**Background**

After a stroke or a hand injury, people repeat the same opening and closing movements for months, mostly at home. A brand that sells online to these users and their families wants a powered rehabilitation glove that opens and closes a weak right hand. A companion glove for the healthy left hand lets the weak hand follow it. Sets travel by parcel. Leaks, breakage and poor fit would bring most of them back.

**Goals**

- Open and close the hand, with the force adjustable.
- From straight, curl the index, middle and ring fingers by at least 200° in all, and the little finger and thumb by 160°.
- Close a slack hand within 3 s.
- Hold a 0.25 kg cup, taken as 0.05 kg at each fingertip.
- Let the user leave any digit out of the exercise.
- Last 50,000 open-and-close cycles.
- Allow a failed digit drive to be replaced without sewing.

**Constraints**

- 30,000 sets a year, at a retail price of about 100 dollars.
- One size, for hands 160 to 180 mm long and wrists 150 to 210 mm round.
- At most 250 g on the right hand, and 550 g for the set.
- Any separate control unit: at most 150 x 80 x 50 mm in use, connections included, and usable 0.8 m from the hand.
- One hour of mixed exercise on a charge, at a mean draw of 5.6 W; charging from a 5 V USB-C supply.
- If power fails, the hand must be let go.
- A 10 N tug in any direction on a line to the glove must not pull anything loose.
- Any air or fluid connector must not mate with a Luer fitting (ISO 80369-1).
- Indoor use on a warm, damp hand.
- The boxed set survives a 1 m drop.

# The design

**What the hand asks**

With the fingers straight, a cup's share of 0.05 kg is taken 0.1 m ahead of the first bend, just beyond the fingertip: 0.05 x 9.81 x 0.1 = 0.049 N m. About 20 g of drive on the finger, at half that distance, adds 0.01 N m. Each bend must therefore give 0.06 N m closing, and must also pull the hand open. A stiff hand has to be able to resist without harm.

**Design decisions**

1. **Air moves the fingers.** Cables 10 mm above the finger's joints would travel 225° x π/180 x 10 = 39 mm, and working both ways takes ten cables and their winches. Rigid links need axes in line with the knuckles, which shift between a 160 and a 180 mm hand. A bellows along the back of each digit pushes under pressure, pulls under vacuum and yields to the hand.

2. **One pump, off the hand.** Pump, two solenoid valves, vent valve and cell weigh 71 + 30 + 7 + 35 = 143 g. Added to some 180 g of glove, they break the 250 g limit. A pump for each digit would add 4 x 71 = 284 g to a set of at least 440 g, and break the 550 g limit. So a single 3 l/min diaphragm pump sits in a controller, and one hose leads to the glove.

3. **Hand valves choose the digits.** Five more solenoids at 6 V x 0.18 A would draw 5.4 W, nearly the whole power budget, and add five bought valves to a 100-dollar set. Each digit gets a quarter-turn valve instead: an acetal plug in a chloroprene liner that it squeezes by 12 %. The ports part before 45°, and a click holds the lever from 55°. A plain two-way valve would keep its digit's air when shut, and a dead controller could then leave fingers clenched. So the plug has a third port, which opens the digit to the air from 38°, before the hose is cut off. Neighbouring levers can nest side by side at 72°, which is still shut.

4. **Twenty-three equal bends.** Bends lie 17.5 mm apart and reach 45° each. Five on the index, middle and ring fingers give 225°; four on thumb and little finger give 180°. Each has four folds, 18 mm over the crests and 9 mm at the roots, with a mean area of 129 mm² and their axis 13 mm above the strip's underside.
   - Closing at 80 kPa, with 85 % passed on by the swollen flanks: 129 x 0.08 x 0.85 x 13 = 114 N mm. Less 45 for the folds' own spring, that leaves 69 N mm.
   - Opening at -60 kPa: 129 x 0.06 x 13 = 101 N mm. Less 15, that leaves 86 N mm.

5. **Folds pressed over a core.** Blown from a 9 mm tube, an 18 mm crest would keep at most half its wall and be the first place to cave in under vacuum. High-tear silicone pressed over a core keeps 0.7 mm all round. The digit is made in lengths, so each core is stripped through only three or four folds. The price is 23 bonded laps.

6. **A carrier that stretches.** The finger bends about 10 mm below the strip. From a resting 18° to 45°, the back of each bend grows by 0.47 x 10 = 4.7 mm. A plain TPU strip would drag the glove off the fingertip. A lattice with two cross beams, 1 mm wide, gives that length, and stretch neoprene follows it. Between root block and first clip nothing should bend, so a stiff polypropylene foot carries the thrust there.

7. **Drives that slide off.** Sewing the bellows to the cloth would make every leak a returned glove. Clips snap sideways over the bellows' collars and slide on T-rails across the strip. A leaking actuator comes off past its catches, and no seam is opened.

8. **Closures for one size.** The wrist band closes on a flap under the heel of the palm. A palm strap runs between thumb and index finger to a skirt at the other edge of the hand, and holds down the root blocks, which lift by an estimated 2 to 3 N each.

9. **A manifold that peels off.** It is held by 36 x 18 mm of hook tape on a sewn pad. A 10 N tug straight back, spread over 6.4 cm², is 1.6 N/cm² in shear, and the twist from the hose's offset port adds up to an estimated 3.3, against some 7 that such tape holds. Screwing it through the wrap would load the cloth at points and block service.

10. **Letting go.** A sensor stops the pump at the chosen level, 40 to 80 kPa closing and -30 to -60 kPa opening. A relief valve opens at 100 kPa. The vent valve is open when unpowered, so the power key or a flat cell frees every digit whose lever is open. A shut lever has already vented its digit.

11. **The controller.** The 3.7 V, 1.8 Ah cell holds 6.7 Wh. Pump and cell lie side by side under the board in a 115 x 72 x 44 mm ABS case; ribs and foam keep them in place. The hose ends in a quarter-turn bayonet with a 6 mm nose and an O-ring, shaped so that it neither holds a Luer nor enters one.

12. **The companion glove.** Closing the left fist presses a key in the palm, and a 433 MHz transmitter on a coin cell reports it. A wire would tie both hands together. One switch reports only that the fist has closed, not how far.

**Making, at 30,000 sets a year**

- Injection moulded: ABS clips, blocks, nipples, valve bodies, manifold and cases; acetal plugs and hose fitting; TPU strips; polypropylene feet. Walls are mostly 1 to 2 mm, with draft. Clips and blocks are open frames, cored from both sides.
- Pressed: silicone bellows and air branch, chloroprene liners.
- Die cut: neoprene, hook tape and foam, all from flat patterns. The mirror glove's pocket is formed over a warm tool.
- Laser cut: the smoked acrylic face.
- Placed and reflowed: two FR4 boards, one in the controller and one in the companion glove.
- Bought: pump, solenoid, vent and relief valves, pressure sensor, cells, O-ring, screws and silicone tube. The tube is 6 mm outside, with a 3.5 mm bore on the glove and 3 mm in the controller.

**Putting it together**

1. Bond each digit's bellows, press them on the nipple, push the root block over, leak-test, then snap on the clips.
2. Build the valves, then close the four finger valves into the manifold with three screws from below.
3. Sew panel, hook tape and manifold pad to the wrap, and add the strap.
4. Sew on all feet and carriers, then slide on the actuators.
5. Push the finger tubes onto their barbs and press the manifold on its pad. Add the thumb valve, its loop and the main hose.
6. Bond the air port into the tub. Lay in pump, valves, tubes and cell. Plug in the leads, which have slack to lay the lid beside the tub, and close four screws.
7. Sew pocket, pad and band to the mirror glove, then slip the sensor in under the pad's open side.
8. Lock the hose fitting into the controller with a quarter turn, and push the main hose onto its barb.

For service, peel the manifold off its pad, pull the tube off its barb and slide the actuator off its rails, toward the little finger. A finger's root block needs about 13 mm to clear its rail, more than the gap to the next finger's, so the finger actuators on that side have to come off first.

**Check against the brief**

- Adjustable force, opening and closing: met, by pressure level.
- Curl: to be tested on hands. The bends allow 225° and 180°.
- Closing within 3 s: estimated at 2 s; to be tested.
- 0.05 kg at each fingertip: to be tested. On paper even the fist's 69 N mm, the lowest closing value, covers the 59 of a straight finger, but the finger's own weight and stiffness come on top.
- Leaving out a digit: met. A thumb that is left out is slack, and may have to be held clear of the closing fingers; to be tested.
- 50,000 cycles: to be tested, with tear and burst tests. The 23 laps are the likeliest leaks.
- Replacing a drive without sewing: met.
- Price: not costed. One pump, hand valves and die-cut cloth serve it.
- Hand and wrist sizes: to be tested.
- Mass: about 180 g on the hand, and 440 to 490 g for the set, by estimate; to be weighed.
- Control unit: met, about 135 x 72 x 44 mm with the hose fitting and its barb, and the charging lead out. The hose is over 0.9 m long.
- One hour: met at the mean 5.6 W, 6.7 / 5.6 = 1.2 h. If the pump never rested, the cell would give 1.9 A x 3.7 V = 7 W, and last 57 minutes.
- USB-C charging: met. The socket feeds the charger 5 V at 0.4 A, so a full charge takes at least 6.7 / (5 x 0.4) = 3.35 h, or 1.8 / 0.4 = 4.5 h if the charger is a linear one.
- Letting go: met. The vent valve frees every digit whose lever is open, and a shut lever vents its digit to the open air. The ports reach 22° to each side and the wider vent 30°, so the vent opens at 90 - 22 - 30 = 38°, before the hose is cut off at 22 + 22 = 44°. No place of the lever holds a digit closed.
- 10 N tug: missed straight off the hand, where the tape starts to peel a little above an estimated 3 N. It presses back on. Other directions are to be tested; a pull straight back also relies on the finger tubes. Before release, a strap over the manifold, undone for service, must take the pull off the hand, and pass the same tug test. The model still lacks this strap. Its anchors have to be worked out: the hose pulls at the manifold's rear edge, the cuff ends under the manifold, and the palm strap covers the cloth on the thumb's side.
- Luer: to be tested with gauges. The bayonet is shaped to refuse one; the bare hose barbs, which show only in service, need the same check.
- Damp hand and 1 m drop: to be tested.

One more weak spot: the long root folds of the middle and little fingers are expected to bow sideways above about 55 kPa. Closing goes up to 80 kPa, so this stays open: before release they need a side guide on their foot, or a shorter free length, proved up to the relief valve's 100 kPa. The model has neither yet.

design.py (build123d, millimetres) builds the pieces and their assembly, and ends with product, the parts list, where each made piece names the folder of its shop programs. Its other words: bodies: what moves as one, the first standing still; joins: how the copies of a body hold; joints: a tree, each at 0 in the pose drawn; flexible: thin and springy; stops: copies that meet at the end of a range; followers: pushed along until they touch; cables: drawn only; order: each copy with the way it comes from, and how far; show: about six seconds of the product at work; beside: lies by the product; slings: cloth or cord fast to two bodies; limbs: a latch, tab or flap that bends as part of its piece; yearly: how many are made in a year; spec: the ratings, loads, sizes and flows of such a product; drives: what moves each axis; tools: tool points with their payload. Part 1 of 3:

FILE: design.py
"""Pneumatic hand rehabilitation glove (right hand), with its pump controller, hose and mirror glove."""

import math
from collections import namedtuple

from build123d import *


# ---------------------------------------------------------------- digits
# A digit's bellows and strip are moulded in their resting curl, in lengths that lap under the clips
CREST_D, FOLDS = 18, 4  # bellows, over the folds, and folds to a bend
ROOT_D, SKIN, FOLD_R = 9, 0.7, 0.6  # at their roots and collars; their wall, and its mean radius round each crest and root
AXIS_H = 13  # the bellows' axis over the strip's underside
BEND_PITCH = 17.5  # clip to clip along the strip
NEUTRAL_H = 1.2  # the line about which an empty digit bends, over the strip's underside
SLACK, TIGHT, FULL_CURL = 18, 23, 45  # degrees of a bend: at rest (two kinds), and in a fist
SHORT_ROOT, LONG_ROOT = (11, 3), (20, 4)  # free length and folds between root block and first clip
PLAY, CEMENT = 0.1, 0.2  # of a piece on its rail or peg, and of a bonded seat
CLIP_L, CLIP_W, CLIP_FLAT, CLIP_FOOT, CLIP_TOP, CLIP_WALL = 7.5, 15, 11.5, 10, 21.3, 1.4
SILL_H, CLIP_BORE, CLIP_MOUTH = 6.4, 8.9, 7.8  # the floor of the window in clips and blocks; a clip's grip on its collar, and the mouth that the collar squeezes through
CUFF_L, CUFF_BORE = 6.5, ROOT_D - 2 * SKIN  # the cuff behind each group of folds
NECK_D, NECK_L, NECK_LEAD = CUFF_BORE - CEMENT, 6, 1.2  # the neck that is bonded into the next cuff, and its cone
KNOB_D, KNOB_L, KNOB_R = 12, 5, 2.4  # the bellows' closed end
END_WALL, END_LEAD = 1.5, 0.8  # the wall of its collar and floor, and its bore's chamfer: the knob is solid round that bore, and carries the vacuum's pull to the tip block
STRIP_W, STRIP_T = 18, 1.2
SEAT_L, SEAT_H, STRIP_NOSE = 4.5, 2.4, 6
BEAM_W, TIE_W, SLOT_W, NOTCH_W = 1, 1.3, 1.7, 2.6  # the lattice by which the strip stretches between two seats
RAIL_STEM, ROOT_STEM, RAIL_T, RAIL_LEAD = 2.6, 7, 1.2, 0.5  # the T-rails across each seat and each foot
LAP_PEG_D, LAP_PEGS = 2, [(-3.5, 2.4), (3.5, 2.4)]  # they hook a seat into the tongue that it laps
BEAD_H, BEAD_W = 0.5, 1.3  # the catch on each side of a clip's foot
TIP_L, TAB_T, TAB_H = 12, 2, 20  # the fingertip's tab
BLOCK_W, BLOCK_L, BLOCK_H, BLOCK_WALL = 16.4, 16, 22, 1.6
SOLE_W, SPINE_H, LATCH_W, LATCH_L, LATCH_GAP = 16, 3.4, 2.2, 8.5, 1  # the sewn foot under a root block, and the arm of its catch
STEM_D, STEM_RIB_D, STEM_RIB_PITCH, STEM_RIBS = 6.4, 8.6, 2.2, 3  # inlet nipple
NIPPLE_D, STEM_NECK_D, BLOCK_BORE = 8, 5, 9.1  # the root block squeezes the bellows' cuff on the nipple by a fifth of its wall
DRAFT = 1

# ---------------------------------------------------------------- air line
HOSE_D = 6
HOSE_BORE, PIPE_BORE = 3.5, 3  # on the glove and inside the controller: walls that stay round under vacuum in their bends
BARB_D, BARB_L, BARB_LEAD, AIR_BORE = 4.6, 7.5, 2, 2.1
PORT_D, PORT_BORE, PORT_L = 4, 2.2, 6  # barbs inside the controller
VALVE_D, VALVE_BELOW, VALVE_ABOVE = 10, 7, 6.5
PLUG_D, PLUG_PORT, PLUG_PLAY, JOURNAL_Z, SPIGOT_D = 4.8, 1.6, 0.25, 4.5, 6
LINER_SEAT, LINER_BORE, LINER_H, LINER_PORT = 7, 4.5, 5.2, 1.8  # the plug squeezes the liner's wall by 12 %, and the ports part at 44 degrees
PLUG_VENT, LINER_VENT = 2.2, 2.4  # wider than the ports, so that a digit meets the open air at 38 degrees, before it leaves the hose
LINER_FOOT_W, LINER_FOOT_H, LEDGE_Z = 1.6, 1.8, -3.2  # the liner stands on two feet, with room to swell at both ends
LUG_ARC, LUG_H, VALVE_TURN = 36, 2.2, 90  # the stop of the quarter turn
PAWL_R, PAWL_SIZE, PAWL_END = 6, (2, 1.1), 3.3  # a springy pawl under the lever's front arm
CLICK_D, CLICK_LIFT, CLICK_TOP, CLICKS = 1.2, 0.25, 4.3, (13, 42)  # its two ridges hold the lever open, or 55 degrees and more from open
LEVER_L, LEVER_W, LEVER_T, LEVER_TOP, LEVER_NEST, HUB_D, HUB_HOLE = 22, 3.6, 3.4, 12.5, 72, 8.8, 4.8
BOX_W, BOX_L, BOX_R = 58, 30, 8  # manifold
BOX_H, BOX_WALL = 14, 1.5
VALVE_PITCH, REAR_PORT_X = 15.5, 14.5
VALVE_XS = [VALVE_PITCH * (k - 1.5) for k in range(4)]
VALVE_Y = BOX_L / 2 + VALVE_D / 2 + 0.2
BOX_SCREWS, BOX_SCREW_SEAT = [(-21.7, -7.2), (21.7, -7.2), (0, 9)], -2.6  # from below
PLENUM_W, PLENUM_L, PLENUM_Y, PLENUM_H, PLENUM_WALL = 52, 7, 0.5, 7.2, 1.3  # distributor
SOCKET_D, SOCKET_MOUTH, STUB_D, LID_T = 8.2, BOX_L / 2 - BOX_WALL - 0.4, 6.4, 1.2
SCREW_PILOT, SCREW_CLEAR, SCREW_HEAD_ROOM, BOSS_D = 1.75, 2.4, 4.8, 4.8  # for 2.2 thread-forming screws
WASHER_BORE, WASHER_D, WASHER_T = 2.7, 6, 0.5  # ISO 7089 M2.5
PLUG_END = VALVE_BELOW + PLUG_PLAY

# ---------------------------------------------------------------- controller (keys toward +y, hose toward -y)
CASE_W, CASE_L, CASE_H, CASE_R = 72, 115, 44, 22
WALL = 2
FOOT_D, FOOT_H = 8, 1.5
FEET = [(x, y) for x in (-21, 21) for y in (-34, 34)]
RIM_Z, TUB_DRAFT, TUB_STEP = 39.4, 3, 0.3
FLOOR_Z = FOOT_H + WALL
BEZEL_W, FACE_T, DECK_T = 4, 1.5, 1.6
LIP_INSET, LIP_T, LIP_H = TUB_STEP + WALL + 0.25, 1.3, 1.5  # the lip that locates the bezel in the tub
DECK_Z = CASE_H - FACE_T - DECK_T
CASE_SCREWS = [(x, y) for x in (-15, 15) for y in (-48, 48)]
PILLAR_Z, PILLAR_D, PILLAR_CAP = 33, 7.6, 2
BOARD_W, BOARD_L, BOARD_Y, BOARD_R, BOARD_T, BOARD_Z = 65, 78, 4, 8, 1.6, 34.3
BOARD_TOP, BOARD_REAR = BOARD_Z + BOARD_T, BOARD_Y - BOARD_L / 2
BOARD_SCREWS = [(x, y) for x in (-28, 28) for y in (-22, 37.5)]
KEYS = [(x, 36.5) for x in (-16, 0, 16)]  # mode, power and level, touched through the face
KEY_SPRING_D, KEY_WIRE = 9, 0.4
USB_Y, USB_W, USB_H = 2.5, 13.2, 7.2  # room for the grip of a USB-C plug
DIGIT_XS, DIGIT_Y, DIGIT_W, DIGIT_H, STROKE = (-10.6, 10.6), 2, 16, 31, 2.6
MASK_W, MASK_L, PEG_D = 42.4, 36.2, 2  # the light mask behind the two digits
MASK_PEGS = [(x, DIGIT_Y + y * DIGIT_H / 2) for x, y in ((DIGIT_XS[0] - DIGIT_W / 2, 1), (DIGIT_XS[1] + DIGIT_W / 2, -1))]
PLUG_XS = {"vent valve": -23.5, "pump": -16, "inlet valve": -8.5, "outlet valve": -1, "cell": 10.5, "pressure sensor": 22.5}  # plugs along the board's rear edge
PLUG_PITCH, PLUG_H, LEAD_D, LEAD_BEND, LEAD_Z = 2, 4.8, 1.2, 3.8, 30.7  # JST PH, side entry, and leads of 26 AWG
LEAD_LOOP_Y = 5  # the leads turn back here: slack to lay the lid beside the tub
PUMP_SQUARE, PUMP_H, PUMP_L, MOTOR_D, PUMP_PORT_H, PUMP_PORT_GAP = 24.3, 40, 51, 24.2, 37.7, 10  # diaphragm pump, less its tags
PUMP_X, PUMP_Y, PAD_T = -28, 41.3, 2  # the corner of its head, and the foam under it
COIL_L, COIL_W, COIL_H, COIL_HEAD = 20, 15, 13, 8  # three-way solenoid valves
COIL_X, COIL_Y, WINDING_D, COIL_LEAD_XS = PUMP_X + PUMP_PORT_H, -22.5, 10.2, (-9.5, -6.7)
TAG_L, TAG_GAP = 3, 17.6  # the motor's solder tags
CELL_T, CELL_W, CELL_L, CELL_BOARD = 12, 30, 50, 4  # pouch cell 123048
CELL_X, CELL_Y, CELL_PAD_T, RIB_T = 15.5, 33, 1, 1.2
PUMP_PAD, CELL_PAD = (20, 44, 2), (26, 13, 2)  # foam tape
CUSHION, CUSHION_T = (30, 10, 2), 6  # foam between pump and board, squeezed by a quarter
VENT_W, VENT_L, VENT_PITCH, VENTS, VENT_XY = 1.5, 12, 4, 5, (5.5, 0)  # the pump breathes through the floor
AIR_Z, PORT_NOSE_D, PORT_FLANGE_D, PORT_FLANGE_T = 26, 11, 14, 1.2
TEE_Y, RELIEF_Y, TEE_R, TEE_BORE = 18.5, 11.2, 3, 1.6  # the air port's cross and its relief spigot, from the outside of the wall
PORT_REACH = TEE_R + PORT_L + 1
# The hose's quarter-turn bayonet is the maker's own: it neither holds a Luer nor enters one (ISO 80369-1)
NOSE_D, NOSE_L, NOSE_PLAY = 6, 9, 0.2
BAYONET_Y, BAYONET_L, BAYONET_W, BAYONET_R = 3.6, 1.6, 2, 4.4  # its two lugs
O_RING_BORE, O_RING_T, GROOVE_D, GROOVE_Y, GROOVE_W = 4, 1.5, 4, 6, 2  # squeezed by a quarter
FITTING_D, FITTING_L, FITTING_RIBS, FITTING_GAP = 9.6, 13.6, 4, 0.2
RELIEF_D, RELIEF_L, RELIEF_GRIP = 8, 14, 4  # relief valve
BRANCH_DROP, BRANCH_ARM = 17.5, 10  # the soft tee under the air port
DUMP_SIZE, GAUGE_SIZE = (10, 16, 12), (10, 6, 12)  # the vent valve and the pressure sensor on its arms
VACUUM_WAY, PRESSURE_WAY = [(-29.5, -30, 19.5), (-23, -36.5, 25)], [(25.5, -40, 23), (21, -41.5, 25)]  # the runs of two tubes

# ---------------------------------------------------------------- cloth
# Patterns are corners (x, y, radius) in the flat. A fold's flap lies to the left of its heading; a negative angle folds down.
Fold = namedtuple("Fold", "x y heading angle radius")
WRAP_T, CLOTH_T, HOOK_T = 2, 1.5, 1
ARCH_FOLD = Fold(-8.2, 0, 85, -3, 20)  # between index and middle finger
THUMB_FOLD = Fold(-57, 0, 80, -37, 10)
WEB_FOLD = Fold(-57.5, 0, 80, -27, 8)
SKIRT_FOLD = Fold(42, -59, 237, -100, 5)  # round the edge of the hand
WRIST_FOLD = Fold(19, -100, 275, -100, 5)
SEAM = [(-67, -25, 0), (-54, -12.5, 0), (-45, -16, 0), (-32, -20, 0), (8, -23, 0), (24, -30, 0), (34, -39, 0), (45, -41, 0)]
# The skirt goes round the edge of the hand to the palm, in line with the knuckles, and takes the palm strap
SKIRT = [(53, -32, 0), (97, -59, 8), (86, -77, 8), (60, -72, 20), (10, -80, 1.8)]  # a slit under the tubes lets skirt and wrist band fold each its own way
WRIST_BAND = [(10, -84, 1.8), (45, -82, 20), (62, -77, 20), (110, -88, 20), (146, -131, 20), (163, -137, 8), (173, -155, 4), (131, -176, 8), (117, -164, 5), (122, -150, 6),
              (104, -128, 20), (50, -116, 20)]
PALM_FLAP = [(-77.5, -72, 0), (-92.5, -78, 2), (-87, -101, 10), (-102, -124, 20), (-160, -124, 14), (-163, -74, 14), (-92, -37, 0)]
WRAP = [*SEAM, *SKIRT, *WRIST_BAND, (-42, -115, 8), (-67, -90, 0), *PALM_FLAP, (-86, -25, 3)]
WEB = [(-34.6, -14, 0), (-34, 21, 4), (-47, 18, 0), (-58.6, 8, 0), (-63.6, -21.7, 0)]
WEB_HOLE = [(-52, -2, 4), (-41.5, 0, 4), (-40, 14, 2), (-50.5, 9, 4)]
GUSSET = [(53, -32, 0), (61, -20, 3), (55, -15, 2), (48.4, -34.6, 0)]  # beside the little finger's knuckle
STRAP_W, STRAP_RUN, STRAP_TURN, STRAP_END = 22, Pos(-60, -107) * Rot(0, 0, 125), 62, 128  # its straight run, and along it the fold and the end that lies under
STRAP_TAB = [(-66.5, -98, 0), (-67, -88.5, 0), (-52, -78, 30), (-34, -72, 30), (2, -71, 8), (2, -94, 8), (-32, -98, 12), (-49, -119, 0), (-53.5, -116, 0)]
STRAP_SLEEVE_W, STRAP_SLEEVE_L, STRAP_SLEEVE_H = 34, 55, 11
STRAP_HOOK, STRAP_HOOK_AT, FLAP_HOOK, FLAP_HOOK_AT = (26, 19, 5), (-12.5, -83), (58, 30, 6), Pos(81, -101) * Rot(0, 0, -12)
PALM_HOOK = (19, 32, 5)
BOX_HOOK, BOX_HOOK_Y = (36, 18, 3), -3  # hook tape under the manifold, between its three screws
BOX_PAD, BOX_PAD_T = (38, 22, 5), 5  # the pad that it grips, thick enough for the palm strap to pass under the valves' screws
KNUCKLE_W, KNUCKLE_BENDS = (21.5, 27), 2  # the back of a digit at its first clip and at the stall, and the bends between them
STALL_W, STALL_R, STALL_TIP_R = 21, 4, 7  # a stall, the roll of its sides and the corners of its tip; it is drawn as a finger fills it
CREASE, CREASE_Y = (9, 3, 1.4), 12  # the slit for the finger's crease
SEAM_GAP = 0.4
STITCH_D, STITCH_PITCH, STITCH_INSET = 0.5, 1.8, 1.5  # the thread, from needle hole to needle hole, and from an edge
PANEL_ZIGZAG, SLEEVE_ZIGZAG, OVERLOCK = 3.5, 8, 1.4  # across the butt seams, and along an edge
HEM, WRIST_HEM_X, MIRROR_SEAM_YS = 4, 100, (-36, 63)  # a hem's row from its edge, where it starts on the wrist band, and the ends of the mirror glove's side seam

# ---------------------------------------------------------------- mirror glove
MIRROR_W, MIRROR_H = 102, 14
MIRROR_PAD, MIRROR_BAND = (48, 54, 20), (100, 36, 5)
SENSOR_XY, BAND_AT = (-12, 16), Pos(0, -53, MIRROR_H) * Rot(0, 0, -4)
SENSOR_W, SENSOR_L, SENSOR_WALL, SENSOR_RIM, SENSOR_H = 34, 44, 1.2, 7.6, 10.5
SENSOR_SCREWS, SENSOR_SEAT, SENSOR_BOSS_Z, SENSOR_BOSS_D = [(0, -17.6), (0, 17.6)], 2.2, 3.5, 4.4  # the coin cell comes out only with a driver
SENSOR_BOARD_D, SENSOR_BOARD_T, SENSOR_BOARD_Z, SWITCH_H, SWITCH_TRAVEL, PIP_GAP = 29, 1, 5.8, 1.5, 0.25, 0.2
TONGUE_W, TONGUE_L, TONGUE_R, TONGUE_ROOT, TONGUE_GAP, DOME_D, DOME_H = 14, 21, 2, -13, 1.2, 10, 0.5  # the key in the sensor's cap
POCKET_SLOPE, POCKET_SIZE = 15, (54, 64)  # the cloth well that carries the sensor under the palm, over its hem
COIN_D, COIN_POLE_D, COIN_H, COIN_CLIP_W, COIN_CLIP_T, COIN_PRESS = 20, 17.6, 3.2, 5, 0.25, 0.4  # CR2032 and its clip

# ---------------------------------------------------------------- where things lie
HAND = Pos(15, 100, 62) * Rot(22.5, 0, 0) * Rot(0, -10, 0)  # the back of the hand
MANIFOLD = HAND * Pos(-11, -111, WRAP_T + BOX_PAD_T + HOOK_T + BOX_H / 2) * Rot(0, 0, -9)  # flat on its pad at the wrist
THUMB_VALVE = Pos(-70.5, 17, 25) * Rot(0, 0, -5) * Rot(6, 0, 0) * Rot(0, -35, 0)
STRAP_SLEEVE = Pos(-66.5, -9, WRAP_T + CLOTH_T + HOOK_T + STRAP_SLEEVE_H) * Rot(0, 0, 122)
CASE = Pos(138, 47, 0) * Rot(0, 0, 44.5)
MIRROR = Pos(200, 219, 0) * Rot(0, 0, -9)
THUMB_LOOP = [(-74.5, -20, 23), (-52, -41.5, 19)]
HOSE_WAY = [(-15, -54.5, 7), (-56, -64, 3.6), (-111, -41, 3.3), (-160, 28, 3.3), (-161, 104, 3.3), (-112, 189, 3.5), (-46, 234, 6), (2, 244, 9), (42, 237, 11), (80, 211, 13),
            (113, 169, 15), (144, 128, 17), (180, 92, 19), (213, 63, 21), (236, 30, 22), (241, 0, 23), (224, -20, 24)]

# first clip on the pattern (x, y, heading), bends, their resting curl, root folds; the depth of the stall's mouth, and its reach past the last clip
Digit = namedtuple("Digit", "x y heading bends curl root depth reach")
DIGITS = {
    "thumb": Digit(-73, -26, 0.5, 4, TIGHT, SHORT_ROOT, 22, 10),
    "index": Digit(-22.5, -14.5, -4, 5, SLACK, SHORT_ROOT, 20, 4),
    "middle": Digit(1.4, -14.9, -10.3, 5, TIGHT, LONG_ROOT, 20, 15),
    "ring": Digit(22.2, -19.7, -19, 5, SLACK, SHORT_ROOT, 18, 12),
    "little": Digit(37.8, -33.5, -24, 4, TIGHT, LONG_ROOT, 15, 12),
}


# ================================================================ cloth
def pattern(corners, holes=()):
    """A flat pattern from its corners, less its holes."""
    with BuildSketch() as flat:
        for points, mode in [(corners, Mode.ADD), *[(hole, Mode.SUBTRACT) for hole in holes]]:
            with BuildSketch(mode=mode) as outline:
                with BuildLine():
                    Polyline([p[:2] for p in points], close=True)
                make_face()
                for x, y, radius in points:
                    if radius:
                        fillet(outline.vertices().sort_by_distance((x, y, 0))[0], radius)
    return flat.sketch


def fold_line(fold):
    return Pos(fold.x, fold.y) * Rot(0, 0, fold.heading)


def allowance(fold, t):
    return math.radians(abs(fold.angle)) * (fold.radius + t / 2)


def fold_station(fold, t, share):
    """Where the cloth lies after that share of a fold."""
    centre = t + fold.radius if fold.angle > 0 else -fold.radius
    return fold_line(fold) * Pos(0, -allowance(fold, t) / 2, centre) * Rot(share * fold.angle, 0, 0) * Pos(0, 0, -centre)


def flap(fold, t):
    """Takes the flat pattern beyond a fold to its folded place."""
    return fold_station(fold, t, 1) * Pos(0, -allowance(fold, t) / 2) * fold_line(fold).inverse()


def fold_level(panel, radius, t, height=0.0, under=True):
    """The fold that lays a sloping panel level at that height over the table, turned under or bent up."""
    up = (Location((0, 0, 0), panel.orientation).inverse() * Pos(0, 0, 1)).position
    angle, centre = (-math.acos(-up.Z), -radius) if under else (math.acos(up.Z), t + radius)
    slope = math.hypot(up.X, up.Y)
    run = (panel.position.Z + centre * up.Z - radius - t - height) / slope + abs(angle) * (radius + t / 2) / 2
    return Fold(-run * up.X / slope, -run * up.Y / slope, math.degrees(math.atan2(up.X, -up.Y)), math.degrees(angle), radius)


def beyond_line(fold, past):
    return fold_line(fold) * Pos(0, past + 500) * Rectangle(1000, 1000, mode=Mode.PRIVATE)


def tabs(blank, t, chain):
    """Along a chain of folds: each fold, the cloth that it crosses, and the tab that turns with it, from the start of its roll."""
    for fold in chain:
        tab = (blank & beyond_line(fold, -allowance(fold, t) / 2)).faces().sort_by_distance((fold.x, fold.y, 0))[0]
        yield fold, blank, tab
        blank = tab


def fold_spans(fold, sheet, tab, past):
    """From where to where along a fold's line, that far beyond it, its tab has cloth."""
    cuts = (sheet & fold_line(fold) * Edge.make_line((-500, past), (500, past))).edges()
    return sorted(sorted((fold_line(fold).inverse() * Pos(cut @ end)).position.X for end in (0, 1)) for cut in cuts if tab.distance_to(cut @ 0.5) < 0.01)


def folded(blank, t, *chains):
    """A pattern of thickness t, with chains of folds that lead outward from the part that stays flat."""
    steps, middle = [], blank
    for chain in chains:
        links, place = list(tabs(blank, t, chain)), Location()
        middle -= links[0][2]
        for k, (fold, sheet, tab) in enumerate(links):
            width, sections = allowance(fold, t), []
            for share in (n / 8 for n in range(9)):
                sections.append([place * fold_station(fold, t, share) * Face(Wire.make_polygon([(a, 0, 0), (b, 0, 0), (b, 0, t), (a, 0, t)]))
                                 for a, b in fold_spans(fold, sheet, tab, (share - 0.5) * width)])
            panel, place = tab & beyond_line(fold, width / 2), place * flap(fold, t)
            steps.append((zip(*sections), place, panel - links[k + 1][2] if links[k + 1:] else panel))
    with BuildPart() as cloth:
        extrude(middle, amount=t, dir=(0, 0, 1))
        for rolls, place, panel in steps:
            for roll in rolls:
                loft(roll)
            extrude(place * panel, amount=t, dir=Plane(place).z_dir)
    return cloth.part


INDEX_SIDE = HAND * flap(ARCH_FOLD, WRAP_T)
THUMB_SIDE = INDEX_SIDE * flap(THUMB_FOLD, WRAP_T)
THUMB_FOLDS = [ARCH_FOLD, THUMB_FOLD, fold_level(THUMB_SIDE, 3, WRAP_T, WRAP_T + HOOK_T)]
WRIST_FOLDS = [WRIST_FOLD, fold_level(HAND * flap(WRIST_FOLD, WRAP_T), 4, WRAP_T)]
WRAP_FOLDS = [THUMB_FOLDS, WRIST_FOLDS, [SKIRT_FOLD]]
PANEL_FOLDS = [ARCH_FOLD, WEB_FOLD]
KNUCKLES = [(*tuple((Pos(d.x, d.y) * Rot(0, 0, d.heading) * Pos(s * STRIP_W / 2, 0)).position)[:2], 0) for d in list(DIGITS.values())[:0:-1] for s in (1, -1)]
FINGER_PANEL = [*SEAM[1:], *GUSSET, *KNUCKLES, *WEB]
STRAP = [*STRAP_TAB, *[(*tuple((STRAP_RUN * Pos(s * STRAP_W / 2, STRAP_END)).position)[:2], 8) for s in (-1, 1)]]
STRAP_AT = HAND * Pos(0, 0, WRAP_T + HOOK_T)
HOOK_ARCH = ARCH_FOLD._replace(radius=ARCH_FOLD.radius + WRAP_T)
STRAP_ARCH = ARCH_FOLD._replace(radius=ARCH_FOLD.radius + WRAP_T + HOOK_T)
STRAP_Z = STRAP_SLEEVE.position.Z - 2 * CLOTH_T
STRAP_FOLDS = [STRAP_ARCH, fold_level(STRAP_AT * flap(STRAP_ARCH, CLOTH_T), 6, CLOTH_T, STRAP_Z, under=False),
               Fold(*tuple((STRAP_RUN * Pos(0, STRAP_TURN)).position)[:2], STRAP_RUN.orientation.Z, -180, (STRAP_Z - WRAP_T - CLOTH_T) / 2)]
MIRROR_ROLL = MIRROR_H / 2 - CLOTH_T
MIRROR_EDGE = MIRROR_W / 2 - MIRROR_H / 2 + math.pi * (MIRROR_ROLL + CLOTH_T / 2) / 2  # the middle of each side's roll
MIRROR_FOLDS = [Fold(-MIRROR_EDGE, 0, 90, -180, MIRROR_ROLL), Fold(MIRROR_EDGE, 0, 270, -180, MIRROR_ROLL)]
MIRROR_REACH = 2 * MIRROR_EDGE - SEAM_GAP / 2  # the two halves of the back meet in the middle


def mirror_back(side):
    """Half of the mirror glove's back: two finger stalls and half of the wrist opening."""
    edge = [(64, 72, 0), (79, 72, 2), (79, 50, 1.4), (82, 50, 1.4), (82, 72, 2), (MIRROR_REACH - 1.5, 72, 2), (MIRROR_REACH - 1.5, 50, 0), (MIRROR_REACH, 50, 0),
            (MIRROR_REACH, 5, 0), (MIRROR_REACH - 16, 2, 10), (MIRROR_REACH - 16, -34, 10), (MIRROR_REACH, -38, 0), (MIRROR_REACH, -71, 2), (64, -71 - 3 * side, 0)]
    return [(side * x, y, r) for x, y, r in edge][::side]


MIRROR_GLOVE = [(-44, 76, 0), (-22, 72, 40), (3, 76, 40), (26, 70, 40), (44, 70, 0), *mirror_back(1), *mirror_back(-1)]
THUMB_HOLE = [(-76, -31, 8), (-40, -31, 4), (-40, 1, 4), (-76, 1, 8)]  # round the left side, for a left hand that lies palm up
SENSOR_HOLE = [(SENSOR_XY[0] + x * (SENSOR_W / 2 + 0.2), SENSOR_XY[1] + y * (SENSOR_L / 2 + 0.2), SENSOR_W / 2) for x, y in ((-1, -1), (1, -1), (1, 1), (-1, 1))]
POCKET_H = MIRROR_H - 2 * CLOTH_T


def oblong(width, length, radius, at=(0, 0)):
    return [(at[0] + x * width / 2, at[1] + y * length / 2, radius) for x, y in ((-1, -1), (1, -1), (1, 1), (-1, 1))]


def make_hand_wrap():
    """Loop-faced neoprene. The flap on the thumb side goes under the heel of the palm, and the wrist band closes over it, on wrists of 150 to 210."""
    return folded(pattern(WRAP), WRAP_T, *WRAP_FOLDS)


def make_finger_panel():
    """The band over the knuckles, with the web between thumb and index finger."""
    return folded(pattern(FINGER_PANEL, [WEB_HOLE]), WRAP_T, PANEL_FOLDS)


def make_strap():
    """From the back of the hand it passes between thumb and index finger, crosses the palm
    and hooks on the skirt: a closed band that holds the root blocks down."""
    return folded(pattern(STRAP), CLOTH_T, STRAP_FOLDS)


def make_strap_sleeve():
    """It pads the strap in the web of the thumb: a flattened tube along y under z = 0, with its seam on top."""
    with BuildPart() as tube:
        with BuildSketch(Plane.XZ):
            with Locations((0, -STRAP_SLEEVE_H / 2)):
                SlotOverall(STRAP_SLEEVE_W, STRAP_SLEEVE_H)
                SlotOverall(STRAP_SLEEVE_W - 2 * CLOTH_T, STRAP_SLEEVE_H - 2 * CLOTH_T, mode=Mode.SUBTRACT)
            Rectangle(SEAM_GAP, 3 * CLOTH_T, mode=Mode.SUBTRACT)
        extrude(amount=STRAP_SLEEVE_L / 2, both=True)
    return tube.part


def make_palm_hook():
    """Hook tape on the strap's other end; it grips the skirt."""
    return folded(pattern(oblong(*PALM_HOOK)), HOOK_T)


def make_strap_hook():
    """Hook tape under the strap's end."""
    return folded(pattern(oblong(*STRAP_HOOK, STRAP_HOOK_AT)), HOOK_T, [HOOK_ARCH])


def make_flap_hook():
    """Hook tape inside the wrist band; it grips the palm flap."""
    return folded(pattern(oblong(*FLAP_HOOK)), HOOK_T)


def make_manifold_pad():
    """Loop-faced neoprene, box-stitched where it laps the wrap's cuff; the wrist band carries the manifold and the hose through it."""
    return folded(pattern(oblong(*BOX_PAD)), BOX_PAD_T)


def make_manifold_hook():
    """Hook tape with an acrylic adhesive back, under the manifold's base; it grips the pad, and peels off it when an actuator is changed."""
    return folded(pattern(oblong(*BOX_HOOK)), HOOK_T)


def make_mirror_glove():
    """A fingerless glove for the left hand, palm up."""
    return folded(pattern(MIRROR_GLOVE, [THUMB_HOLE, SENSOR_HOLE]), CLOTH_T, MIRROR_FOLDS[:1], MIRROR_FOLDS[1:])


def pocket_block(inset):
    """The pocket's well under a slab for its hem, or the room in both."""
    slope, hem = math.radians(POCKET_SLOPE), POCKET_H - CLOTH_T + inset
    grow = 2 * (CLOTH_T - inset) * math.tan(math.pi / 4 - slope / 2) + 1
    with BuildPart() as block:
        with BuildSketch(Plane.XY.offset(inset)):
            SlotOverall(SENSOR_L + grow, SENSOR_W + grow, rotation=90)
        extrude(amount=hem - inset, taper=-POCKET_SLOPE)
        with Locations((0, 0, hem)):
            Box(*[size + 20 * inset for size in POCKET_SIZE], CLOTH_T + 5 * inset, align=(Align.CENTER, Align.CENTER, Align.MIN))
        fillet(block.faces().filter_by(Plane.XY).sort_by(Axis.Z)[1].inner_wires()[0].edges(), 1 + inset)
        fillet(block.edges().group_by(Axis.Z)[0], 1 + CLOTH_T - inset)
    return block.part


def make_mirror_pocket():
    """A well that is sewn to the palm all round; the hand slides over its sloping wall."""
    with BuildPart() as pocket:
        add(pocket_block(0))
        add(pocket_block(CLOTH_T), mode=Mode.SUBTRACT)
    return pocket.part


def make_mirror_pad():
    """Sewn on three sides; stretched open on the thumb's side, it lets the sensor be lifted out of its well."""
    return folded(pattern(oblong(*MIRROR_PAD)), CLOTH_T)


def make_mirror_band():
    return folded(pattern(oblong(*MIRROR_BAND)), CLOTH_T)


# ================================================================ digits (y along the digit, z away from the hand)
def curl_radius(curl):
    """Of the strip's underside."""
    return BEND_PITCH / 2 / math.sin(math.radians(curl / 2))


def round_arc(radius, angle):
    return Pos(0, 0, -radius) * Rot(-angle, 0, 0) * Pos(0, 0, radius)


def onward(curl, bends=1.0):
    """The place that many bends on from a clip."""
    return round_arc(curl_radius(curl), curl * bends)


def curled_band(curl, bends, width, level, t):
    """A band that follows the strip for that many bends, with its underside at that level."""
    with BuildPart() as band:
        with BuildSketch(Plane.XZ):
            with Locations((0, level + t / 2)):
                Rectangle(width, t)
        revolve(axis=Axis((0, 0, -curl_radius(curl)), (-1, 0, 0)), revolution_arc=curl * bends)
    return band.part


def knuckle_back(curl):
    """The cloth from the finger panel to the stall; it widens as the fingers spread."""
    rear, front, half = KNUCKLE_W[0] / 2, KNUCKLE_W[1] / 2, curl_radius(curl) * math.sin(math.radians(curl * KNUCKLE_BENDS / 2)) + PLAY
    with BuildPart() as back:
        add(curled_band(curl, KNUCKLE_BENDS, 2 * STALL_W, -CLOTH_T, CLOTH_T))
        with BuildSketch(Plane(onward(curl, KNUCKLE_BENDS / 2))):
            Polygon((-rear, -half), (rear, -half), (front, half), (-front, half), align=None)
        extrude(amount=BEND_PITCH, both=True, mode=Mode.INTERSECT)
    return back.part


def make_slack_knuckle():
    return knuckle_back(SLACK)


def make_tight_knuckle():
    return knuckle_back(TIGHT)


def stall_end(digit):
    """The place of the last clip, seen from the mouth of the stall."""
    return onward(digit.curl, digit.bends - KNUCKLE_BENDS)


def stall_back(name):
    """The back of a stall, set between its sides from its mouth to its round tip."""
    digit, width = DIGITS[name], STALL_W - 2 * CLOTH_T
    with BuildPart() as back:
        add(curled_band(digit.curl, digit.bends - KNUCKLE_BENDS, width, -CLOTH_T, CLOTH_T))
        with Locations(stall_end(digit)):
            Box(width, digit.reach, CLOTH_T, align=(Align.CENTER, Align.MIN, Align.MAX))
        ahead = Plane(stall_end(digit))
        fillet(back.edges().filter_by(Axis(ahead.origin, ahead.z_dir)).group_by(Axis(ahead.origin, ahead.y_dir))[-1], STALL_TIP_R)
    return back.part


def stall_floor(digit):
    """The plane of a stall's palm side, which runs straight from its mouth to the tip of its back."""
    mouth, tip = Vector(0, 0, CLOTH_T - digit.depth), (stall_end(digit) * Pos(0, digit.reach, -CLOTH_T)).position
    return Pos(mouth) * Rot(math.degrees(math.atan2(tip.Z - mouth.Z, tip.Y)), 0, 0) * Pos(0, 0, -CLOTH_T)


STALL_FLAT, STALL_ROLL = STALL_W / 2 - STALL_R - CLOTH_T, math.pi / 2 * (STALL_R + CLOTH_T / 2)
STALL_FOLDS = [[Fold(side * (STALL_FLAT + STALL_ROLL / 2), CREASE_Y, -90 * side, 90, STALL_R)] for side in (-1, 1)]


def stall_pattern(name):
    """The palm side of a stall in the flat; rolled up, one seam joins it to the back, and catches the edges of the seats."""
    digit = DIGITS[name]
    radius, floor = curl_radius(digit.curl), stall_floor(digit).inverse()
    apex = radius * math.tan(math.radians(digit.curl * (digit.bends - KNUCKLE_BENDS) / 2))
    half = [(STALL_FLAT + STALL_ROLL + CLOTH_T, 0, CLOTH_T)]
    for place, corner in ((Pos(), 0), (Pos(0, apex), round(radius - 0.1, 1)), (stall_end(digit) * Pos(0, digit.reach), STALL_R)):
        _, along, height = (floor * place).position
        half.append((STALL_FLAT + STALL_ROLL + height - STALL_R - CLOTH_T, along, corner))
    return [*half, *[(-x, y, r) for x, y, r in half[::-1]]]


def stall_palm(name):
    return folded(pattern(stall_pattern(name), [oblong(*CREASE, (0, CREASE_Y))]), CLOTH_T, *STALL_FOLDS)


def make_thumb_back():
    return stall_back("thumb")


def make_thumb_stall():
    return stall_palm("thumb")


def make_index_back():
    return stall_back("index")


def make_index_stall():
    return stall_palm("index")


def make_middle_back():
    return stall_back("middle")


def make_middle_stall():
    return stall_palm("middle")


def make_ring_back():
    return stall_back("ring")


def make_ring_stall():
    return stall_palm("ring")


def make_little_back():
    return stall_back("little")


def make_little_stall():
    return stall_palm("little")


def turned(outline, plane=Plane.XY):
    """A solid of revolution about y from (radius, y) corners."""
    with BuildPart() as part:
        with BuildSketch(plane):
            with BuildLine():
                Polyline(outline, close=True)
            make_face()
        revolve(axis=Axis(plane.origin, plane.y_dir))
    return part.part


def bend_stations(curl):
    """The places of the roots and crests along the axis of one bend, seen from its rear clip."""
    first, last = Pos(0, CLIP_L / 2, AXIS_H), onward(curl) * Pos(0, -CLIP_L / 2, AXIS_H)
    radius = (last.position - first.position).length / 2 / math.sin(math.radians(curl / 2))
    return [first * round_arc(radius, curl * k / (2 * FOLDS)) for k in range(2 * FOLDS + 1)]


def root_stations(root):
    """The same along the root folds, seen from the first clip."""
    length, folds = root
    return [Pos(0, -CLIP_L / 2 - length * (1 - k / (2 * folds)), AXIS_H) for k in range(2 * folds + 1)]


def corrugated(stations, side, rear, front):
    """A round at each root and crest, with a flank to the next, on the outer (1) or inner (-1) side of the wall.

    rear, front: the (radius, y) corners of its two ends, from the folds outward."""
    root, crest = (ROOT_D - SKIN) / 2 + FOLD_R, (CREST_D - SKIN) / 2 - FOLD_R
    run, rise = (stations[1].position - stations[0].position).length, crest - root
    lean = math.atan2(rise, run) + math.asin(2 * FOLD_R / math.hypot(run, rise))
    faces, rims = [], []
    for k, place in enumerate(stations):
        centre, radius = (crest, FOLD_R + side * SKIN / 2) if k % 2 else (root, side * SKIN / 2 - FOLD_R)
        start, end = -lean * (k > 0), lean * (k < len(stations) - 1)
        arc = [(centre + radius * math.cos(a), abs(radius) * math.sin(a)) for a in (start, (start + end) / 2, end)]
        lines = [Edge.make_three_point_arc(*[(0, y, -r) for r, y in arc])]
        for corners, wanted in (([arc[0], *rear], k == 0), ([arc[2], *front], k == len(stations) - 1)):
            lines += [Edge.make_line((0, a[1], -a[0]), (0, b[1], -b[0])) for a, b in zip(corners, corners[1:]) if wanted]
        faces += [place * Face.revolve(line, 360, Axis.Y) for line in lines]
        rims += [place * Edge.make_circle(r, Plane((0, y, 0), (0, 0, -1), (0, 1, 0))) for r, y in arc[::2]]
    faces += [Face.make_surface_from_curves(a, b) for a, b in zip(rims[1::2], rims[2::2])]
    return Solid(Shell(faces)).fix()


def bellows_form(stations, side, closed=False):
    """All within the outer (1) or inner (-1) side of a length's wall."""
    wall = SKIN * (side < 0)
    collar, neck, shoulder = ROOT_D / 2 - wall, NECK_D / 2 - wall, CLIP_L - CUFF_L
    cuff, end = [(collar, -CUFF_L), (0, -CUFF_L)], shoulder + NECK_L
    if not closed:
        return corrugated(stations, side, cuff, [(collar, 0.3 - wall / 3), (neck, shoulder - wall / 3), (neck, end - NECK_LEAD), (neck - NECK_LEAD / 4, end), (0, end)])
    if side < 0:
        bore, floor = ROOT_D / 2 - END_WALL, CLIP_L + PLAY + KNOB_L - END_WALL
        return corrugated(stations, side, cuff, [(collar, 0.3 - wall / 3), (bore, shoulder - wall / 3), (bore, floor - END_LEAD), (bore - END_LEAD, floor), (0, floor)])
    with BuildPart() as knob:
        Cylinder(KNOB_D / 2, KNOB_L, rotation=(90, 0, 0))
        fillet(knob.edges().filter_by(GeomType.CIRCLE), KNOB_R)
    with BuildPart() as form:
        add(corrugated(stations, side, cuff, [(collar, CLIP_L + KNOB_L / 2), (0, CLIP_L + KNOB_L / 2)]))
        add(stations[-1] * Pos(0, CLIP_L + PLAY + KNOB_L / 2) * knob.part)
    return form.part


def bellows(stations, closed=False):
    """A group of folds with a cuff behind and a neck in front; the last of a digit ends shut, in a knob."""
    with BuildPart() as part:
        add(bellows_form(stations, 1, closed))
        add(bellows_form(stations, -1, closed), mode=Mode.SUBTRACT)
    return part.part


def make_slack_bellows():
    return bellows(bend_stations(SLACK))


def make_tight_bellows():
    return bellows(bend_stations(TIGHT))


def make_short_root_bellows():
    return bellows(root_stations(SHORT_ROOT))


def make_long_root_bellows():
    return bellows(root_stations(LONG_ROOT))


def make_slack_tip_bellows():
    return bellows(bend_stations(SLACK), closed=True)


def make_tight_tip_bellows():
    return bellows(bend_stations(TIGHT), closed=True)


def rail_section(stem, play=0.0):
    """Of a T-rail, or of the groove that slides over it."""
    with BuildSketch() as section:
        with Locations((0, SEAT_H + RAIL_T / 2)):
            Rectangle(stem + 2 * play, 2 * RAIL_T)
        with Locations((0, SEAT_H + 1.5 * RAIL_T)):
            Rectangle(stem + 2 * (RAIL_T + play), RAIL_T + 2 * play)
    return section.sketch


def rail(stem):
    with BuildPart() as part:
        with BuildSketch(Plane.YZ):
            add(rail_section(stem))
        extrude(amount=CLIP_FOOT / 2, both=True)
        with BuildSketch(Plane.XY.offset(SEAT_H)) as plan:  # its lead-in
            Rectangle(CLIP_FOOT, stem + 2 * RAIL_T)
            chamfer(plan.vertices(), RAIL_LEAD)
        extrude(amount=2 * RAIL_T, mode=Mode.INTERSECT)
    return part.part


def catches(length):
    """A ramp on each side of a rail."""
    foot = CLIP_FOOT / 2 + PLAY
    with BuildPart() as part:
        with BuildSketch(Plane.XZ):
            Polygon((foot, SEAT_H), (foot + BEAD_W, SEAT_H), (foot + 0.4, SEAT_H + BEAD_H), (foot + 0.05, SEAT_H + BEAD_H), align=None)
            mirror(about=Plane.YZ)
        extrude(amount=length / 2, both=True)
    return part.part


def lap_pegs(way):
    """Under the front (1) or rear (-1) half of a seat."""
    return [Solid.make_cylinder(LAP_PEG_D / 2, STRIP_T, Plane((x, way * y, 0.2))) for x, y in LAP_PEGS]


def lap_holes(way):
    return [Solid.make_cylinder((LAP_PEG_D + PLAY) / 2, 3 * STRIP_T, Plane((x, way * y, -2 * STRIP_T))) for x, y in LAP_PEGS]


def strip_seat():
    """The raised end of a strip. It laps the next tongue, and a bar tack on each side of its rail goes through both and the cloth."""
    with BuildPart() as seat:
        with BuildSketch(Plane.XY.offset(STRIP_T)):
            RectangleRounded(STRIP_W, 2 * SEAT_L, 1.2)
        extrude(amount=SEAT_H - STRIP_T)
        add([rail(RAIL_STEM), catches(CLIP_L), *lap_pegs(1)])
    return seat.part


def strip(curl):
    """The carrier of one bend, seen from its front clip: a tongue for the seat behind, a lattice whose two cross beams let it stretch 5 mm at 1 N, and a seat."""
    with BuildPart() as part:
        add(Rot(0, 0, 180) * curled_band(curl, 1 - PLAY / BEND_PITCH, STRIP_W, 0, STRIP_T))
        with BuildSketch(Plane(Pos(0, -BEND_PITCH / 2))):
            with GridLocations(0, NOTCH_W + 2 * BEAM_W + SLOT_W, 1, 2):
                SlotOverall(STRIP_W - 2 * TIE_W, SLOT_W)
            with GridLocations(STRIP_W + TIE_W, 0, 2, 1):
                SlotOverall(STRIP_W, NOTCH_W)
        extrude(amount=SEAT_L, both=True, mode=Mode.SUBTRACT)
        with BuildSketch(Plane.XY.offset(STRIP_T)):  # the step up to the seat
            RectangleRounded(STRIP_W, 2 * SEAT_L, 1.2)
            Rectangle(STRIP_W, SEAT_L, align=(Align.CENTER, Align.MAX), mode=Mode.INTERSECT)
        extrude(amount=STRIP_T / 2, both=True)
        add(strip_seat())
        add([onward(curl, -1) * hole for hole in lap_holes(1)], mode=Mode.SUBTRACT)
    return part.part


def make_slack_strip():
    return strip(SLACK)


def make_tight_strip():
    return strip(TIGHT)


def make_strip_end():
    """The seat of a digit's first clip; it laps the root foot too."""
    with BuildPart() as part:
        add([strip_seat(), *lap_pegs(-1)])
    return part.part


def make_strip_tip():
    """The tongue under the last seat."""
    with BuildPart() as part:
        with Locations((0, PLAY)):
            Box(STRIP_W, STRIP_NOSE, STRIP_T, align=(Align.CENTER, Align.MIN, Align.MIN))
        fillet(part.edges().filter_by(Axis.Z).group_by(Axis.Y)[-1], 3)
        add(lap_holes(1), mode=Mode.SUBTRACT)
    return part.part


def root_front(root):
    """The place of a root block's front, seen from the first clip."""
    return Pos(0, -CLIP_L / 2 - root[0])


def foot_hollows(root):
    """The room under the arm of a foot's catch, and the coring under its rail."""
    with BuildPart() as coring:
        with BuildSketch(Plane(Pos(0, -BLOCK_L / 2))):
            RectangleRounded(CLIP_FOOT - 4, ROOT_STEM - 3, 1)
        extrude(amount=SEAT_H + RAIL_T / 2, taper=2 * DRAFT)
    latch = Solid.make_box(LATCH_L, LATCH_W + LATCH_GAP, STRIP_T, Plane((SOLE_W / 2 - LATCH_L, -BLOCK_L, 0)))
    return [root_front(root) * room for room in (latch, coring.part)]


def root_foot(root):
    """A stiff sole from the root block to the first seat, which carries the thrust of the root folds. It is sewn on flat, along both flanges and across
    the seam of wrap and panel, before the block is slid on."""
    front = root_front(root).position.Y
    rear, low = front - BLOCK_L, (Align.CENTER, Align.MIN, Align.MIN)
    with BuildPart() as foot:
        with Locations((0, rear)):
            Box(SOLE_W, -rear - PLAY, STRIP_T, align=low)
        fillet(foot.edges().filter_by(Axis.Z), 1.5)
        with BuildSketch(Plane.YZ):  # the deck under the block, and the spine
            Polygon((rear, STRIP_T), (-SEAT_L - PLAY, STRIP_T), (-SEAT_L - 0.6, SPINE_H), (front + 0.6, SPINE_H), (front + 0.3, SEAT_H), (rear, SEAT_H), align=None)
        extrude(amount=CLIP_FOOT / 2, both=True)
        with Locations((0, rear, STRIP_T)):
            Box(CLIP_FOOT + 2 * (PLAY + BEAD_W), LATCH_W, SEAT_H - STRIP_T, align=low)
        add([Pos(0, front - BLOCK_L / 2) * rail(ROOT_STEM), Pos(0, rear + LATCH_W / 2) * catches(LATCH_W)])
        with Locations((SOLE_W / 2, rear + LATCH_W)):
            Box(2 * LATCH_L, LATCH_GAP, SEAT_H, align=low, mode=Mode.SUBTRACT)
        add([*foot_hollows(root), *lap_holes(-1)], mode=Mode.SUBTRACT)
    return foot.part


def make_short_root_foot():
    return root_foot(SHORT_ROOT)


def make_long_root_foot():
    return root_foot(LONG_ROOT)

def keyhole(rear, front):
    """The seat of a bellows' collar from one y to the other, with its flared mouth toward +x."""
    lip, side = CLIP_MOUTH / 2, CLIP_W / 2
    with BuildPart() as hole:
        with BuildSketch(Plane.XZ.offset(-front)):
            with Locations((0, AXIS_H)):
                Circle(CLIP_BORE / 2)
                Polygon((0, -lip), (side - 2.5, -lip), (side, -lip - 0.8), (side, lip + 0.8), (side - 2.5, lip), (0, lip), align=None)
        extrude(amount=front - rear)
    return hole.part


def clip_window():
    with BuildSketch() as window:
        with Locations((0, SILL_H)):
            RectangleRounded(CLIP_L - 2 * CLIP_WALL, CLIP_TOP - 2 * CLIP_WALL - SILL_H, 0.8, align=(Align.CENTER, Align.MIN))
    return window.sketch


def make_clip():
    """A frame that snaps sideways over a collar of the finished bellows, and slides over the strip's rail."""
    with BuildPart() as clip:
        with BuildSketch(Plane.YZ):
            with Locations((0, SEAT_H)):
                Rectangle(CLIP_L, CLIP_TOP - SEAT_H, align=(Align.CENTER, Align.MIN))
            add([rail_section(RAIL_STEM, PLAY), clip_window()], mode=Mode.SUBTRACT)
        extrude(amount=CLIP_W / 2, both=True, taper=DRAFT * 0.6)
        with BuildSketch(Plane.XZ) as front:
            half = [(CLIP_FOOT / 2, 0), (CLIP_FOOT / 2, SEAT_H + 2), (CLIP_W / 2, AXIS_H - 4), (CLIP_W / 2, AXIS_H + 3),
                    (CLIP_FLAT / 2, CLIP_TOP - 1.5), (CLIP_FLAT / 2, CLIP_TOP + 1)]
            Polygon(*half, *[(-x, z) for x, z in half[::-1]], align=None)
            fillet([v for v in front.vertices() if 1 < v.Y < AXIS_H + 4], 3)
        extrude(amount=CLIP_L, both=True, mode=Mode.INTERSECT)
        add(keyhole(-CLIP_L / 2, CLIP_L / 2), mode=Mode.SUBTRACT)
    return clip.part


def make_tip_block():
    """The last clip, held between the last fold and the knob; its tab guards the knob."""
    face, floor = CLIP_L / 2, SEAT_H + TAB_T + 0.6
    with BuildPart() as block:
        with BuildSketch(Plane.YZ):
            Polygon((-face, SEAT_H), (TIP_L, SEAT_H), (TIP_L, TAB_H), (TIP_L - TAB_T, TAB_H), (TIP_L - TAB_T, floor), (face, floor),
                    (face, CLIP_TOP - 0.8), (-face, CLIP_TOP - 0.8), align=None)
            add([rail_section(RAIL_STEM, PLAY), clip_window()], mode=Mode.SUBTRACT)
        extrude(amount=CLIP_W / 2, both=True, taper=DRAFT * 0.6)
        with BuildSketch(Plane.XZ) as front:
            half = [(CLIP_FOOT / 2, 0), (CLIP_FOOT / 2, SEAT_H + 1.2), (CLIP_W / 2, SEAT_H + 4), (CLIP_W / 2, CLIP_TOP)]
            Polygon(*half, *[(-x, z) for x, z in half[::-1]], align=None)
            fillet(front.vertices().group_by(Axis.Y)[-1], 5.5)
        extrude(amount=2 * TIP_L, both=True, mode=Mode.INTERSECT)
        add(keyhole(-face, face + 1), mode=Mode.SUBTRACT)
    return block.part


def block_bore(front):
    """The bore in the root block's front wall that clamps the bellows' cuff, or the seat of the nipple's stem in its rear wall."""
    r, stem = BLOCK_BORE / 2, (STEM_NECK_D + CEMENT) / 2
    clamp = [(0, -BLOCK_WALL), (r, -BLOCK_WALL), (r, -0.4), (r + 0.3, -0.1), (r + 0.3, 1), (0, 1)]
    seat = [(0, -BLOCK_L - 1), (stem, -BLOCK_L - 1), (stem, BLOCK_WALL - BLOCK_L), (0, BLOCK_WALL - BLOCK_L)]
    return Pos(0, 0, AXIS_H) * turned(clamp if front else seat)


def make_root_block():
    """A frame, open at both sides, that anchors the inlet and slides over the rail of its foot; its front is at y = 0."""
    with BuildPart() as block:
        with BuildSketch(Plane.YZ) as side:
            with Locations((0, SEAT_H)):
                Rectangle(BLOCK_L, BLOCK_H - SEAT_H, align=(Align.MAX, Align.MIN))
            fillet(side.vertices().group_by(Axis.Y)[-1], 1.2)
            with Locations((-BLOCK_WALL, SILL_H)):
                Rectangle(BLOCK_L - 2 * BLOCK_WALL, BLOCK_H - BLOCK_WALL - SILL_H, align=(Align.MAX, Align.MIN), mode=Mode.SUBTRACT)
            with Locations((-BLOCK_L / 2, 0)):
                add(rail_section(ROOT_STEM, PLAY), mode=Mode.SUBTRACT)
        extrude(amount=BLOCK_W / 2, both=True, taper=DRAFT * 0.6)
        add([block_bore(True), block_bore(False)], mode=Mode.SUBTRACT)
        with Locations((0, -BLOCK_L, SEAT_H)), GridLocations(BLOCK_W, 0, 2, 1):  # rebates for the foot's catches
            Box(BLOCK_W - CLIP_FOOT, 2 * (LATCH_W + 0.3), 2 * (BEAD_H + 0.3), mode=Mode.SUBTRACT)
    return block.part


def barb(y, way=1, d=BARB_D, length=BARB_L):
    """(radius, y) corners of a hose barb that starts at y: shank, land and lead-in."""
    shank, tip = d / 2 - 0.25, min(d / 2 - 0.3, HOSE_BORE / 2)
    return [(r, y + way * s) for r, s in ((shank, 0), (shank, length / 3), (d / 2, length / 3), (d / 2, length - BARB_LEAD), (tip, length))]


def nipple_room():
    r = NIPPLE_D / 2 - 1.5
    return turned([(0, 1), (r, 1), (r, 0), (r - 0.1, 1 - CUFF_L), (AIR_BORE / 2 + 0.2, -CUFF_L), (AIR_BORE / 2, -BLOCK_L - BARB_L), (0, -BLOCK_L - BARB_L)])


def make_inlet_nipple():
    """Its head has a land under the root block's wall, and one barb behind it, in the bellows' cuff."""
    r, stem, shoulder, flange = NIPPLE_D / 2, STEM_D / 2, BLOCK_WALL - BLOCK_L, -CUFF_L - 1
    head = [(r - 0.4, 0.4), (r, -0.2), (r, -2.2), (r - 0.3, -2.2), (r, -4.2), (r - 0.3, -4.2), (r - 0.2, -CUFF_L), (STEM_RIB_D / 2, -CUFF_L), (STEM_RIB_D / 2, flange), (stem, flange)]
    ribs = [(x, flange - (k + 1) * STEM_RIB_PITCH + y) for k in range(STEM_RIBS) for x, y in ((stem, 1.1), (STEM_RIB_D / 2, 1), (STEM_RIB_D / 2, 0.1), (stem, 0))]
    with BuildPart() as nipple:
        add(turned([(0, 0.4), *head, *ribs, (stem, shoulder), (STEM_NECK_D / 2, shoulder), (STEM_NECK_D / 2, -BLOCK_L), *barb(-BLOCK_L, -1), (0, -BLOCK_L - BARB_L)]))
        add(nipple_room(), mode=Mode.SUBTRACT)
    return nipple.part


# ================================================================ hand valves and manifold (air runs along y, levers on top)
VALVE_END = VALVE_D / 2 + BARB_L


def upright(outline):
    """A solid of revolution about z from (radius, z) corners."""
    return turned(outline, Plane.XZ)


def air_way(start, end, d=AIR_BORE):
    """A cored passage along y that narrows a little from start to end."""
    narrow = d / 2 - abs(end - start) * math.tan(math.radians(0.5))
    return turned([(0, start), (d / 2, start), (narrow, end), (0, end)])


def sector(radius, start, arc):
    """A slice of a disc, from that heading."""
    with BuildSketch() as piece:
        with BuildLine():
            rim = CenterArc((0, 0), radius, start, arc)
            Polyline(rim @ 1, (0, 0), rim @ 0)
        make_face()
    return piece.sketch


def valve_bore():
    """The liner's seat with the pockets for its feet, and the bearing of the plug's end."""
    seat, end = LINER_SEAT / 2, (PLUG_D + PLUG_PLAY) / 2
    with BuildPart() as bore:
        with BuildSketch(Plane.XY.offset(LEDGE_Z)):
            Circle(seat - 0.02)
            Rectangle(LINER_SEAT, LINER_FOOT_W + 2 * PLAY, mode=Mode.INTERSECT)
        extrude(amount=-LINER_H / 2 - LINER_FOOT_H - LEDGE_Z)
        add(upright([(0, -VALVE_BELOW), (end - 0.04, -VALVE_BELOW), (end, LEDGE_Z), (seat - 0.02, LEDGE_Z), (seat + 0.07, VALVE_ABOVE - 0.3),
                     (seat + 0.35, VALVE_ABOVE), (0, VALVE_ABOVE)]))
    return bore.part


def valve_body(inlet):
    """inlet: the (radius, y) corners of its rear port, from the tip inward."""
    r, crest = VALVE_D / 2, PAWL_R - PAWL_SIZE[1] / 2 + CLICK_LIFT
    with BuildPart() as body:
        add(upright([(0, -VALVE_BELOW), (r - 0.5, -VALVE_BELOW), (r, 0), (r - 0.08, VALVE_ABOVE), (0, VALVE_ABOVE)]))
        add(turned([(0, -VALVE_END), *inlet, (inlet[-1][0], -1), (barb(r)[0][0], 1), *barb(r)[1:], (0, VALVE_END)]))
        with BuildSketch():  # the pawl's ridges
            with Locations([Rot(0, 0, 90 + angle) for angle in CLICKS]):
                SlotOverall(crest + 0.04, CLICK_D + 0.08, align=(Align.MIN, Align.CENTER))
        extrude(amount=CLICK_TOP, taper=0.6)
        add([valve_bore(), air_way(VALVE_END, 0), air_way(-VALVE_END, 0), Rot(0, 0, 90) * air_way(VALVE_D, 0)], mode=Mode.SUBTRACT)  # the last is the vent
        with BuildSketch(Plane.XY.offset(VALVE_ABOVE)):  # the notch in which the plug's lug runs
            add(sector(VALVE_D, 270 - LUG_ARC / 2, VALVE_TURN + LUG_ARC))
        extrude(amount=-LUG_H, mode=Mode.SUBTRACT)
    return body.part


def make_finger_valve_body():
    """Its spigot is bonded into the distributor and bears in the manifold's wall."""
    return valve_body([(SPIGOT_D / 2 - 0.3, -VALVE_END), (SPIGOT_D / 2, 0.3 - VALVE_END)])


def make_thumb_valve_body():
    """It hangs between two tubes."""
    return valve_body(barb(-VALVE_D / 2, -1)[:0:-1])


def liner_core(past=0.0):
    """The liner's bore, which flares to a lead-in at each end."""
    r, end = LINER_BORE / 2, LINER_H / 2
    half = [(r, end - 0.4), (r + 0.3, end), (r + 0.3, end + LINER_FOOT_H + past), (0, end + LINER_FOOT_H + past)]
    return upright([*half, *[(x, -z) for x, z in half[::-1]]])


def make_valve_liner():
    """Drawn free, and alike at both ends. It is held dry in the body, and seals round both ports on the greased plug."""
    with BuildPart() as liner:
        Cylinder(LINER_SEAT / 2, LINER_H + 2 * LINER_FOOT_H)
        with GridLocations(0, LINER_FOOT_W + LINER_SEAT, 1, 2), Locations([(0, 0, end * (LINER_H + LINER_SEAT) / 2) for end in (-1, 1)]):
            Box(2 * LINER_SEAT, LINER_SEAT, LINER_SEAT, mode=Mode.SUBTRACT)
        add(liner_core(), mode=Mode.SUBTRACT)
        Cylinder(LINER_PORT / 2, VALVE_D, rotation=(90, 0, 0), mode=Mode.SUBTRACT)
        Cylinder(LINER_VENT / 2, VALVE_D, rotation=(0, 90, 0), mode=Mode.SUBTRACT)  # on both sides, so that it fits either way round
    return liner.part


def plug_way(side, d=PLUG_PORT):
    """That half of the plug's cross hole, or its vent; its mouth is flared, so that it doesn't shave the liner."""
    r, mouth = d / 2, PLUG_D / 2 - 0.5
    return turned([(x, side * y) for x, y in ((0, 0), (r - 0.02, 0), (r, mouth), (r + 0.1, mouth + 0.5), (r + 0.1, PLUG_D), (0, PLUG_D))])


def plug_hollows():
    """The cored hub from above, and the screw's pilot from below."""
    top = upright([(0, JOURNAL_Z + 1.4), (HUB_HOLE / 2 - 0.6, JOURNAL_Z + 1.4), (HUB_HOLE / 2 - 0.3, LEVER_TOP - 0.6), (HUB_HOLE / 2, LEVER_TOP), (0, LEVER_TOP)])
    return [top, upright([(0, -PLUG_END), (SCREW_PILOT / 2, -PLUG_END), (SCREW_PILOT / 2, -2.1), (0, -2.1)])]
